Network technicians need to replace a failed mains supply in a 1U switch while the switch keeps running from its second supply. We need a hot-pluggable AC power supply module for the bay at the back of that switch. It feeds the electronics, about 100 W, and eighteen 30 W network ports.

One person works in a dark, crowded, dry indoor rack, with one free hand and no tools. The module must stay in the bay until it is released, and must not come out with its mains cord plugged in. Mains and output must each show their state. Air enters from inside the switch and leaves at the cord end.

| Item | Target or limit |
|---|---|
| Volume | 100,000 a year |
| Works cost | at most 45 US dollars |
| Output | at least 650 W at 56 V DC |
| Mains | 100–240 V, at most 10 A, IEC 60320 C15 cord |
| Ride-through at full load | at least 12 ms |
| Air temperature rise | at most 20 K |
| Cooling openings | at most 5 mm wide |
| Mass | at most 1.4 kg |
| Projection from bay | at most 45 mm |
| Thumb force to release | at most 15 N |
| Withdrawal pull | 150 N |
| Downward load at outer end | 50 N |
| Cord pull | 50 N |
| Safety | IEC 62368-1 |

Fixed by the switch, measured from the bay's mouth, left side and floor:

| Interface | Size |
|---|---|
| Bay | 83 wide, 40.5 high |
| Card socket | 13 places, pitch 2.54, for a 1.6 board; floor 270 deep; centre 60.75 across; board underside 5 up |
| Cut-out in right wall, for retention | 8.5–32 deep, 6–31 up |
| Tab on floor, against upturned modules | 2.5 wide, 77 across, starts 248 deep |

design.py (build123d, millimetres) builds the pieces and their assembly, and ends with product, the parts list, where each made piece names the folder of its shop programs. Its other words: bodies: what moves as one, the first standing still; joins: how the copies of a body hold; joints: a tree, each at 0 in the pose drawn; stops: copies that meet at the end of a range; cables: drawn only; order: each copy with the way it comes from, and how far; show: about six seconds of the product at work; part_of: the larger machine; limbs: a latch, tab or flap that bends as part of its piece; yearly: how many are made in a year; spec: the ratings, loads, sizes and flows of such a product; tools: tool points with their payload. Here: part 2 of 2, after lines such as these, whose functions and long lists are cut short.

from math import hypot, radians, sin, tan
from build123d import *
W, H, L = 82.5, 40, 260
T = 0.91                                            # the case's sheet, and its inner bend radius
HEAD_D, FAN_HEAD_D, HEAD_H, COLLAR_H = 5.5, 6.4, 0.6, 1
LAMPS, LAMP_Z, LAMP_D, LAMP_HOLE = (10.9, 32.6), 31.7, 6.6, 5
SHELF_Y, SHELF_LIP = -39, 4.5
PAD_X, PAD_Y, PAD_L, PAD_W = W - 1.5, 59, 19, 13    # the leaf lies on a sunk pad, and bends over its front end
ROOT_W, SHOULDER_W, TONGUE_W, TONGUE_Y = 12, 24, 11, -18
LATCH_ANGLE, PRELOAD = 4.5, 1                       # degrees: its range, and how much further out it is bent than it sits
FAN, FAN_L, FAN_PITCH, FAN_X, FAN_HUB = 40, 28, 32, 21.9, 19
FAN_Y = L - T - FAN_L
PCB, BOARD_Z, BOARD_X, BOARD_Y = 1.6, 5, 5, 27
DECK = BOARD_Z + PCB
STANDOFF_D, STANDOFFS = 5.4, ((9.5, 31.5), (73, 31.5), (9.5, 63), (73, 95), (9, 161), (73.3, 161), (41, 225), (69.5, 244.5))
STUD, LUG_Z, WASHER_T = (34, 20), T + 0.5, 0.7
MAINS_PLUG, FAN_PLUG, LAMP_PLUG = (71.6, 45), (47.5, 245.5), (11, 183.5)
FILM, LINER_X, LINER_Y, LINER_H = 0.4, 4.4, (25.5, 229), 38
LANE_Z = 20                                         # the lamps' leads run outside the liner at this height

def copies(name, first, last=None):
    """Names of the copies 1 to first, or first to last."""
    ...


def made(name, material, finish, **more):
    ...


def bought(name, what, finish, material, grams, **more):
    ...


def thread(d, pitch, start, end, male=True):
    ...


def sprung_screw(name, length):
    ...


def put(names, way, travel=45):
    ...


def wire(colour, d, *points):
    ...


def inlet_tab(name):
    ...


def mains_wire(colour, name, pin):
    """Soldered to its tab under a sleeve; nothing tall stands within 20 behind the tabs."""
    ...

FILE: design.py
def lamp_wire(k):
    """Soldered to the lamp under a sleeve, it runs between the liner and the earthed left wall, held by two dams, and enters on the output side."""
    x, z, (plug, y) = T + 0.7, LANE_Z + 1.3 * k, LAMP_PLUG
    return wire(("red", "black")[k % 2], 1.2, ([LAMPS[k // 2] + 2.5 * (k % 2 - 0.5), 7, LAMP_Z], REAR), ([7, 13 + k, z], LEFT), ([x, LINER_Y[0], z], REAR),
                ([x, y - 5, z], REAR), ([BOARD_X, y, z], RIGHT), ([plug + 2 * k - 3, y, DECK + 5], BELOW))

def fan_wire(k):
    return wire(("black", "red", "yellow", "blue")[k], 1.2, ([FAN_X + FAN / 2, FAN_Y + 1 + 1.3 * k, H / 2], RIGHT), ([FAN_PLUG[0], FAN_PLUG[1] + 2 * k - 3, DECK + 5], BELOW))


ABOVE, BELOW, FRONT, REAR, LEFT, RIGHT = [0, 0, 1], [0, 0, -1], [0, -1, 0], [0, 1, 0], [-1, 0, 0], [1, 0, 0]
GALVANISED, SLATE, FAN_UNIT = "galvanised steel DX51D", "#2c3140 paint", "fan 40 x 28 12 V 7 W 24 CFM 350 Pa, four wires with tacho and PWM"
INLET_UNIT = "snap-in mains inlet IEC 60320 C16 250 V 10 A"
PRIMARY_SET = ["Bridge rectifier-1", "Boost transistor-1", "Boost diode-1", *copies("Power transistor", 2)]
SECONDARY_SET = [*copies("Output diode", 2), "Blocking diode-1"]
WOUND = [*copies("Filter choke", 2), "Boost choke-1", "Resonant choke-1", "Bulk capacitor-1", "Main transformer-1", "Bias transformer-1", "Gate transformer-1"]

product = {
    "name": "Hot-swap 715 W AC power supply",
    "yearly": 100000,
    "part_of": "network switch",
    "pieces": {
        **made("Base", GALVANISED, "zinc steel"),
        **made("Cover", GALVANISED, "zinc steel"),
        **made("Front frame", GALVANISED, "zinc steel"),
        **made("Front plate", "steel DC01", SLATE),
        **made("Shelf", "structural steel S355", SLATE),
        **made("Latch leaf", "stainless spring steel 301", "stainless steel"),
        **made("Thumb tab", "PC-ABS V0", "black plastic"),
        **made("Handle", "PC-ABS V0", "black plastic"),
        **made("Rating label", "PET", "white plastic"),
        **made("Code label", "PET", "white plastic"),
        **made("Notice label", "PET", "white plastic"),
        **made("Liner", "PC V0", "black plastic"),
        **made("Top liner", "PC V0", "black plastic"),
        **made("Floor dam", "foam", "dark grey foam"),    # flame-retardant and self-adhesive, as are the side dams
        **made("Side dam", "foam", "dark grey foam"),
        **made("Main board", "FR4", "green plastic"),
        **made("Control board", "FR4", "green plastic"),
        **made("Primary sink", "aluminium 6063-T6", "aluminium"),
        **made("Secondary sink", "aluminium 6063-T6", "aluminium"),
        **made("Primary pad", "silicone", "grey rubber"),
        **made("Secondary pad", "silicone", "grey rubber"),
        # Losses are those at full load from 100 V; wound parts and devices are of several materials
        **bought("Filter choke", "nanocrystalline common-mode choke 2 x 2 mH 10 A, loss 2 W", "copper", "copper", 25),
        **bought("Boost choke", "powder ring choke 250 uH 10 A, 160 uH at 14 A, loss 6 W", "copper", "copper", 60),
        **bought("Resonant choke", "iron powder ring choke 9 uH 6 A, 30 A peak, loss 2 W", "copper", "copper", 12),
        **bought("Bulk capacitor", "electrolytic capacitor 470 uF 450 V 30 x 50, terminals bent for lying", "#3a2620 plastic", "aluminium", 55),
        **bought("Main transformer", "ferrite transformer 35 mm, 18 : 5 + 5 turns, 80 uH, leakage 9 uH, reinforced insulation, loss 7 W", "#d9a521 plastic", "ferrite", 115),
        **bought("Bias transformer", "flyback transformer 16 mm, 13 V and 12 V 1 A, reinforced insulation", "#d9a521 plastic", "ferrite", 8),
        **bought("Gate transformer", "gate drive transformer 1 : 1 : 1", "#d9a521 plastic", "ferrite", 3),
        **bought("Pin header", "right-angle pin header 1 x 16, pitch 2", "black plastic", "brass", 1),
        **bought("Bridge rectifier", "bridge rectifier GBU 15 A 600 V, loss 14 W", "black plastic", "epoxy", 4),
        **bought("Boost transistor", "MOSFET TO-247 600 V 0.06 ohm, loss 9 W", "black plastic", "epoxy", 6),
        **bought("Power transistor", "MOSFET TO-220F 600 V 0.1 ohm, loss 3 W", "black plastic", "epoxy", 2),
        **bought("Boost diode", "silicon carbide diode TO-220F 650 V 10 A, loss 3 W", "black plastic", "epoxy", 2),
        **bought("Output diode", "ultrafast diode TO-220F 200 V 30 A, loss 6 W", "black plastic", "epoxy", 2),
        **bought("Blocking diode", "ultrafast diode TO-247 200 V 30 A, loss 11 W", "black plastic", "epoxy", 6),
        **bought("Thermistor", "NTC thermistor 10k in an insulated M3 ring lug", "tin", "brass", 0.6),
        **bought("Fan", FAN_UNIT, "black plastic", "PBT-GF30 V0", 35),
        **bought("Fan rotor", FAN_UNIT, "black plastic", "PBT-GF30 V0", 15),
        **bought("Inlet", INLET_UNIT, "black plastic", "PA6 V0", 7),
        **bought("Inlet pin", INLET_UNIT, "nickel", "brass", 1.5),
        **bought("Lamp clip", "snap-in panel clip for a 3 mm LED", "black plastic", "PA6 V0", 0.2, flexible=True),
        "Lamp": {"bought": "LED 3", "finish": "clear"},
        **bought("Rivet", "tubular rivet 2.5 x 3.5, flat head", "zinc steel", "steel", 0.2, set=True),
        **bought("Standoff", "self-clinching standoff M3 x 5, heavy wall, for a hole of 5.4", "zinc steel", "steel", 0.7, threads=thread(3, 0.5, BOARD_Z, 0, male=False)),
        "Earth stud": {"bought": "STUD M4x8"},
        **bought("Toothed washer", "toothed lock washer DIN 6797 A4.3", "zinc steel", "spring steel", 0.2),
        **bought("Earth lug", "crimp ring terminal M4, 1.5 mm2", "tin", "copper", 1),
        "Earth nut": {"bought": "ISO4032 M4"},
        **bought("Case screw", "undercut countersunk screw M3x4 with locking patch", "zinc steel", "steel", 0.3, threads=thread(3, 0.5, -HEAD_H, -4)),
        **bought("Handle screw", "undercut countersunk thread-forming screw 3 x 8", "zinc steel", "steel", 0.5, threads=thread(3, -1.3, -HEAD_H, -8)),
        **bought("Fan screw", "undercut countersunk thread-forming screw 4 x 10", "zinc steel", "steel", 0.8, threads=thread(4, -1.4, -HEAD_H, -10)),
        **sprung_screw("Board screw", 6), **sprung_screw("Sink screw", 6), **sprung_screw("Device screw", 12),
    },
    "bodies": {"case": ["Base-1"], "rotor": ["Fan rotor-1"]},
    "joins": [
        ["Shelf-1", "Front plate-1", "weld"],       # spot welds through the tongue
        ["Thumb tab-1", "Latch leaf-1", "press"],   # held by the tongue's barbs
        *[[name, "Base-1", "stake"] for name in copies("Rivet", 2)],
        # Self-clinching, of the types for thin sheet; their flush heads and undercuts are not drawn
        *[[name, "Base-1", "press"] for name in [*copies("Standoff", len(STANDOFFS)), "Earth stud-1"]],
        *[[name, "Front plate-1", "snap"] for name in ["Inlet-1", *copies("Lamp clip", 2)]],
        *[[lamp, clip, "snap"] for lamp, clip in zip(copies("Lamp", 2), copies("Lamp clip", 2))],
        *[[name, "Main board-1", "solder"] for name in [*WOUND, *PRIMARY_SET, *SECONDARY_SET, *copies("Thermistor", 2), "Pin header-1"]],
        ["Pin header-1", "Control board-1", "solder"],
        *[[name, "Main board-1", "glue"] for name in ("Bulk capacitor-1", "Boost choke-1", "Main transformer-1")],    # fillets of silicone
        *[[name, "Shelf-1", "glue"] for name in [*copies("Code label", 2), "Notice label-1"]],
        ["Rating label-1", "Cover-1", "glue"], ["Top liner-1", "Cover-1", "glue"], ["Liner-1", "Base-1", "glue"],
        ["Floor dam-1", "Liner-1", "glue"], *[[name, "Base-1", "glue"] for name in copies("Side dam", 3)],
    ],
    "joints": [{"name": "fan", "type": "hinge", "on": "case", "moves": "rotor", "at": [FAN_X, FAN_Y, H / 2], "axis": REAR}],
    "limbs": [{"name": "latch", "of": "Latch leaf-1", "box": [[W - 10, TONGUE_Y - 1, -SHOULDER_W], [W + 10, PAD_Y, SHOULDER_W]],
               "at": [PAD_X, PAD_Y, 0], "axis": BELOW, "range": [0, LATCH_ANGLE], "with": ["Thumb tab-1"]}],
    "stops": [{"joint": "latch", "at": angle, "between": ["latch", "Front plate-1"]} for angle in (0, LATCH_ANGLE)],
    # The plugs on the wires, the sleeves on the inlet's tabs and the earth wire's yellow stripe are not drawn
    "cables": [
        mains_wire("brown", "line", -1), mains_wire("blue", "neutral", 1), *map(lamp_wire, range(4)), *map(fan_wire, range(4)),
        wire("green", 2.6, inlet_tab("earth"), ([STUD[0] + 14, STUD[1], LUG_Z + 2.1], LEFT)),
    ],

    "order": [
        put("Base-1", ABOVE),
        put([*copies("Standoff", len(STANDOFFS)), "Earth stud-1"], BELOW, 10),
        put("Latch leaf-1", RIGHT, 10),
        put(copies("Rivet", 2), RIGHT, 10),
        put(copies("Side dam", 2), RIGHT, 10), put("Side dam-3", LEFT, 10),
        put("Liner-1", ABOVE),
        put("Floor dam-1", ABOVE),
        {"group": "primary", "steps": [put("Primary sink-1", ABOVE), put("Primary pad-1", RIGHT), put(PRIMARY_SET, RIGHT), put("Thermistor-1", RIGHT), put(copies("Device screw", 5), RIGHT)]},
        {"group": "secondary", "steps": [put("Secondary sink-1", ABOVE), put("Secondary pad-1", RIGHT), put(SECONDARY_SET, RIGHT), put("Thermistor-2", RIGHT), put(copies("Device screw", 6, 8), RIGHT)]},
        {"group": "control", "steps": [put("Control board-1", ABOVE), put("Pin header-1", LEFT)]},
        {"group": "converter", "steps": [put("Main board-1", ABOVE), put(["@primary"], ABOVE), put(["@secondary"], ABOVE), put(copies("Sink screw", 4), BELOW), put(WOUND, ABOVE), put("@control", ABOVE)]},
        {"put": ["@converter"], "path": [[0, 0, 5], [0, -13, 0], [0, 0, 45]]},    # the card edge goes under the fan wall's ear
        put(copies("Board screw", len(STANDOFFS)), ABOVE),
        put(["Fan-1", "Fan rotor-1"], ABOVE),
        put(copies("Fan screw", 4), REAR),
        {"group": "front", "steps": [put("Shelf-1", ABOVE), put("Front plate-1", ABOVE), put([*copies("Code label", 2), "Notice label-1"], ABOVE), put(["Inlet-1", *copies("Inlet pin", 3)], FRONT),
                                     put(copies("Lamp clip", 2), FRONT), put(copies("Lamp", 2), REAR), put("Handle-1", ABOVE), put(copies("Handle screw", 2), BELOW)]},
        put("@front", FRONT, 50),
        put(copies("Case screw", 2), BELOW),
        put("Toothed washer-1", ABOVE), put("Earth lug-1", ABOVE), put("Earth nut-1", ABOVE),
        put("Thumb tab-1", FRONT),
        put("Front frame-1", ABOVE),
        {"group": "lid", "steps": [put("Cover-1", ABOVE), put("Top liner-1", BELOW)]},
        put("@lid", ABOVE),
        put(copies("Case screw", 3, 6), LEFT), put(copies("Case screw", 7, 8), RIGHT), put("Case screw-9", ABOVE), put("Case screw-10", REAR),
        put("Rating label-1", ABOVE),
    ],
    "show": [{"move": {"latch": LATCH_ANGLE}, "seconds": 0.8}, {"move": {"latch": 0}, "seconds": 0.4}, {"light": True, "seconds": 0.8},
             {"move": {"fan": 3600}, "seconds": 4, "steady": True}],
    "spec": {
        "volts": 230, "watts": 715, "size": [W, None, H], "grams": 1200,    # it takes 100 to 240 V AC, and the watts are its output
        "mates": [["Inlet-1", "C14"], ["Fan-1", "fan 40"]],    # the inlet is a C16, which is a C14 with a key rib
        "swap": {"pull": FRONT, "grip": "Handle-1", "release": "latch", "tools": False},    # the cord is pulled first
        "live": dict.fromkeys(["Bulk capacitor-1", *PRIMARY_SET], 400),    # also the inlet's tabs and the boards ahead of the transformers
        "air": {"in": REAR, "watts": 90, "rise": 20},    # the loss at 100 V
        "loads": [{"on": "Handle-1", "newtons": 150, "way": FRONT}, {"on": "Shelf-1", "newtons": 50, "way": BELOW, "at": [W / 2, SHELF_Y + 3, T]},
                  {"on": "Inlet-1", "newtons": 50, "way": FRONT}],    # the most that IEC 60320 lets a cord take to pull out
    },
}
